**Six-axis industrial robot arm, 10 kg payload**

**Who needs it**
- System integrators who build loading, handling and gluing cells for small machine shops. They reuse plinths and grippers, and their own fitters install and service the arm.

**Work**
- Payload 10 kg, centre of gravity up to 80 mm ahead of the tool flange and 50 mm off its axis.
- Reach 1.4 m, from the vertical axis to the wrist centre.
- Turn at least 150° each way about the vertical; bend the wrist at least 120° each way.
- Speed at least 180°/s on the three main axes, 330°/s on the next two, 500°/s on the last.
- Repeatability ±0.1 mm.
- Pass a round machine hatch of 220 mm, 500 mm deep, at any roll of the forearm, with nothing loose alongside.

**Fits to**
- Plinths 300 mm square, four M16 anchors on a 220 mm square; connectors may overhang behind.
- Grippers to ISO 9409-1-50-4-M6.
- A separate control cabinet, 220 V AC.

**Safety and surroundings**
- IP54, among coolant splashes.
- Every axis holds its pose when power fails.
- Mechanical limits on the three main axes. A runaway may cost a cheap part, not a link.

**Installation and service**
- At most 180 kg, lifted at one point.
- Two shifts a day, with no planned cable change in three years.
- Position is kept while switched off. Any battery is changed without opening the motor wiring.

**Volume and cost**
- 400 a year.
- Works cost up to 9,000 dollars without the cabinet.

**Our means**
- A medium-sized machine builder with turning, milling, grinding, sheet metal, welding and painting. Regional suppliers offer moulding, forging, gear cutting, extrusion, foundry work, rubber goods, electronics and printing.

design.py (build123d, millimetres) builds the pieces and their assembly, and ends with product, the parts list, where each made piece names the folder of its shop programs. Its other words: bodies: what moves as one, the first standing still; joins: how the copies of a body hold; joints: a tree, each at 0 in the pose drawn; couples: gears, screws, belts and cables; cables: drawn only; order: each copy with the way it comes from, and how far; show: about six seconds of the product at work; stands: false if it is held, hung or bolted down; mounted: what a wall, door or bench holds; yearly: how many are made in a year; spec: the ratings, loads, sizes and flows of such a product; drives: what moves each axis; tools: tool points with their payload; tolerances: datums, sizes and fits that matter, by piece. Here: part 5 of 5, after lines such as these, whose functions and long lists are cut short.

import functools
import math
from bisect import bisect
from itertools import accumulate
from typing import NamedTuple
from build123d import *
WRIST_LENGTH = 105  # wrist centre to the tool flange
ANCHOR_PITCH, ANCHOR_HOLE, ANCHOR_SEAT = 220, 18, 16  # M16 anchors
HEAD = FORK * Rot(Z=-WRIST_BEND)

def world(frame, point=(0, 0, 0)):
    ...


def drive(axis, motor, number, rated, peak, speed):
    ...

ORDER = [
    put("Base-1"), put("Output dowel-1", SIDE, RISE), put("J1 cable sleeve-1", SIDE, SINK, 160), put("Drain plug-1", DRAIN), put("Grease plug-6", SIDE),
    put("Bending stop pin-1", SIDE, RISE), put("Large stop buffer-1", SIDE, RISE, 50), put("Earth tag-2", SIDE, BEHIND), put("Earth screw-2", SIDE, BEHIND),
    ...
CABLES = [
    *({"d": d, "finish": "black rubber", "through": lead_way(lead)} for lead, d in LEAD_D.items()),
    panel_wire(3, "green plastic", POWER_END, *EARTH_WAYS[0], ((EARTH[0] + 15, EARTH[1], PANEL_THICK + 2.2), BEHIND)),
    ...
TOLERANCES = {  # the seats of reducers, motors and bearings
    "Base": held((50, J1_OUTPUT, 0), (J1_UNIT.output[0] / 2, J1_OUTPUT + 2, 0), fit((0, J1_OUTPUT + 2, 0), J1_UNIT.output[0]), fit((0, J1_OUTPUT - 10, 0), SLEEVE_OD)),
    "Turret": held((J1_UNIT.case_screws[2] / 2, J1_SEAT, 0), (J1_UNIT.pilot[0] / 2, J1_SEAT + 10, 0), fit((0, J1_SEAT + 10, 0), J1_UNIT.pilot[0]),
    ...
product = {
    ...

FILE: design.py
    "drives": [
        drive("J1", "Main motor", 1, 490, 1225, 200), drive("J2", "Main motor", 2, 600, 1500, 200), drive("J3", "Elbow motor", 1, 245, 612, 200),
        drive("J4", "Forearm motor", 1, 35, 98, 370), drive("J5", "Wrist motor", 1, 25, 56, 370), {**drive("J6", "Wrist motor", 2, 16, 34, 600), "with": "J5"}],
    "tools": [{"on": "Tool flange-1", "at": world(HEAD, (WRIST_LENGTH, 0, 0)), "payload_kg": 10}],
    # Supply, all from the control cabinet (left out). Its stop button drops the brakes and opens the contactor in the drives' motor supply;
    # the drives' control supply stays on, and with it the encoders:
    #   motors    six servo drives on 220 V AC, power socket: J1, J2 11 A (33 A peak, 4 x 1.5 mm2) and J3 6 A (18 A peak, 4 x 1 mm2) on its nine
    #             46 A poles; J4 2.8 A (8.4 A peak) and J5, J6 1.5 A (4.5 A peak), 4 x 0.5 mm2, on nine of its 13 A poles
    #   brakes    24 V DC, 3 A from the brake relay board, on six 13 A poles and a common return, two cores in each motor's power lead:
    #             J1, J2 0.8 A; J3 0.5 A; J4 to J6 0.3 A
    #   encoders  5 V DC, 0.6 A from the drives, signal socket: one screened lead of three pairs (supply, data, battery) to each motor
    #   back-up   3.6 V, 0.3 mA from the encoder battery through the battery board to the battery pairs at the signal socket
    #   earth     from an 80 A pole of the power socket to a screw of its own on the connector plate and on the base, and in each power lead to the motor's case
    "cables": CABLES,
    "order": ORDER,
    "tolerances": TOLERANCES,
    "show": [
        {"move": {"J1": 60, "J2": -55, "J3": -5, "J5": 60}, "seconds": 1.2},
        {"move": {"J2": -75, "J3": 0, "J5": 45, "J6": 60}, "seconds": 0.7},
        {"move": {"J2": -40, "J3": 10, "J5": 0}, "seconds": 0.7},
        {"move": {"J1": -40, "J2": -30, "J3": 25, "J4": 120, "J5": 150, "J6": -150}, "seconds": 1.3},
        {"move": {"J1": -115, "J2": -70, "J3": -5, "J4": 0, "J5": 45, "J6": -300}, "seconds": 1.3},
        {"move": {"J1": 0, "J2": 0, "J3": 0, "J5": 0, "J6": 0}, "seconds": 1.4}],
    "stands": False,
    "mounted": ["Base-1"],
    "spec": {"grams": 160000, "ip": 54, "volts": 220, "watts": 2500,
             "mates": [["Tool flange-1", "PCD 50"], ["Base-1", f"holes {ANCHOR_PITCH}"]]}}
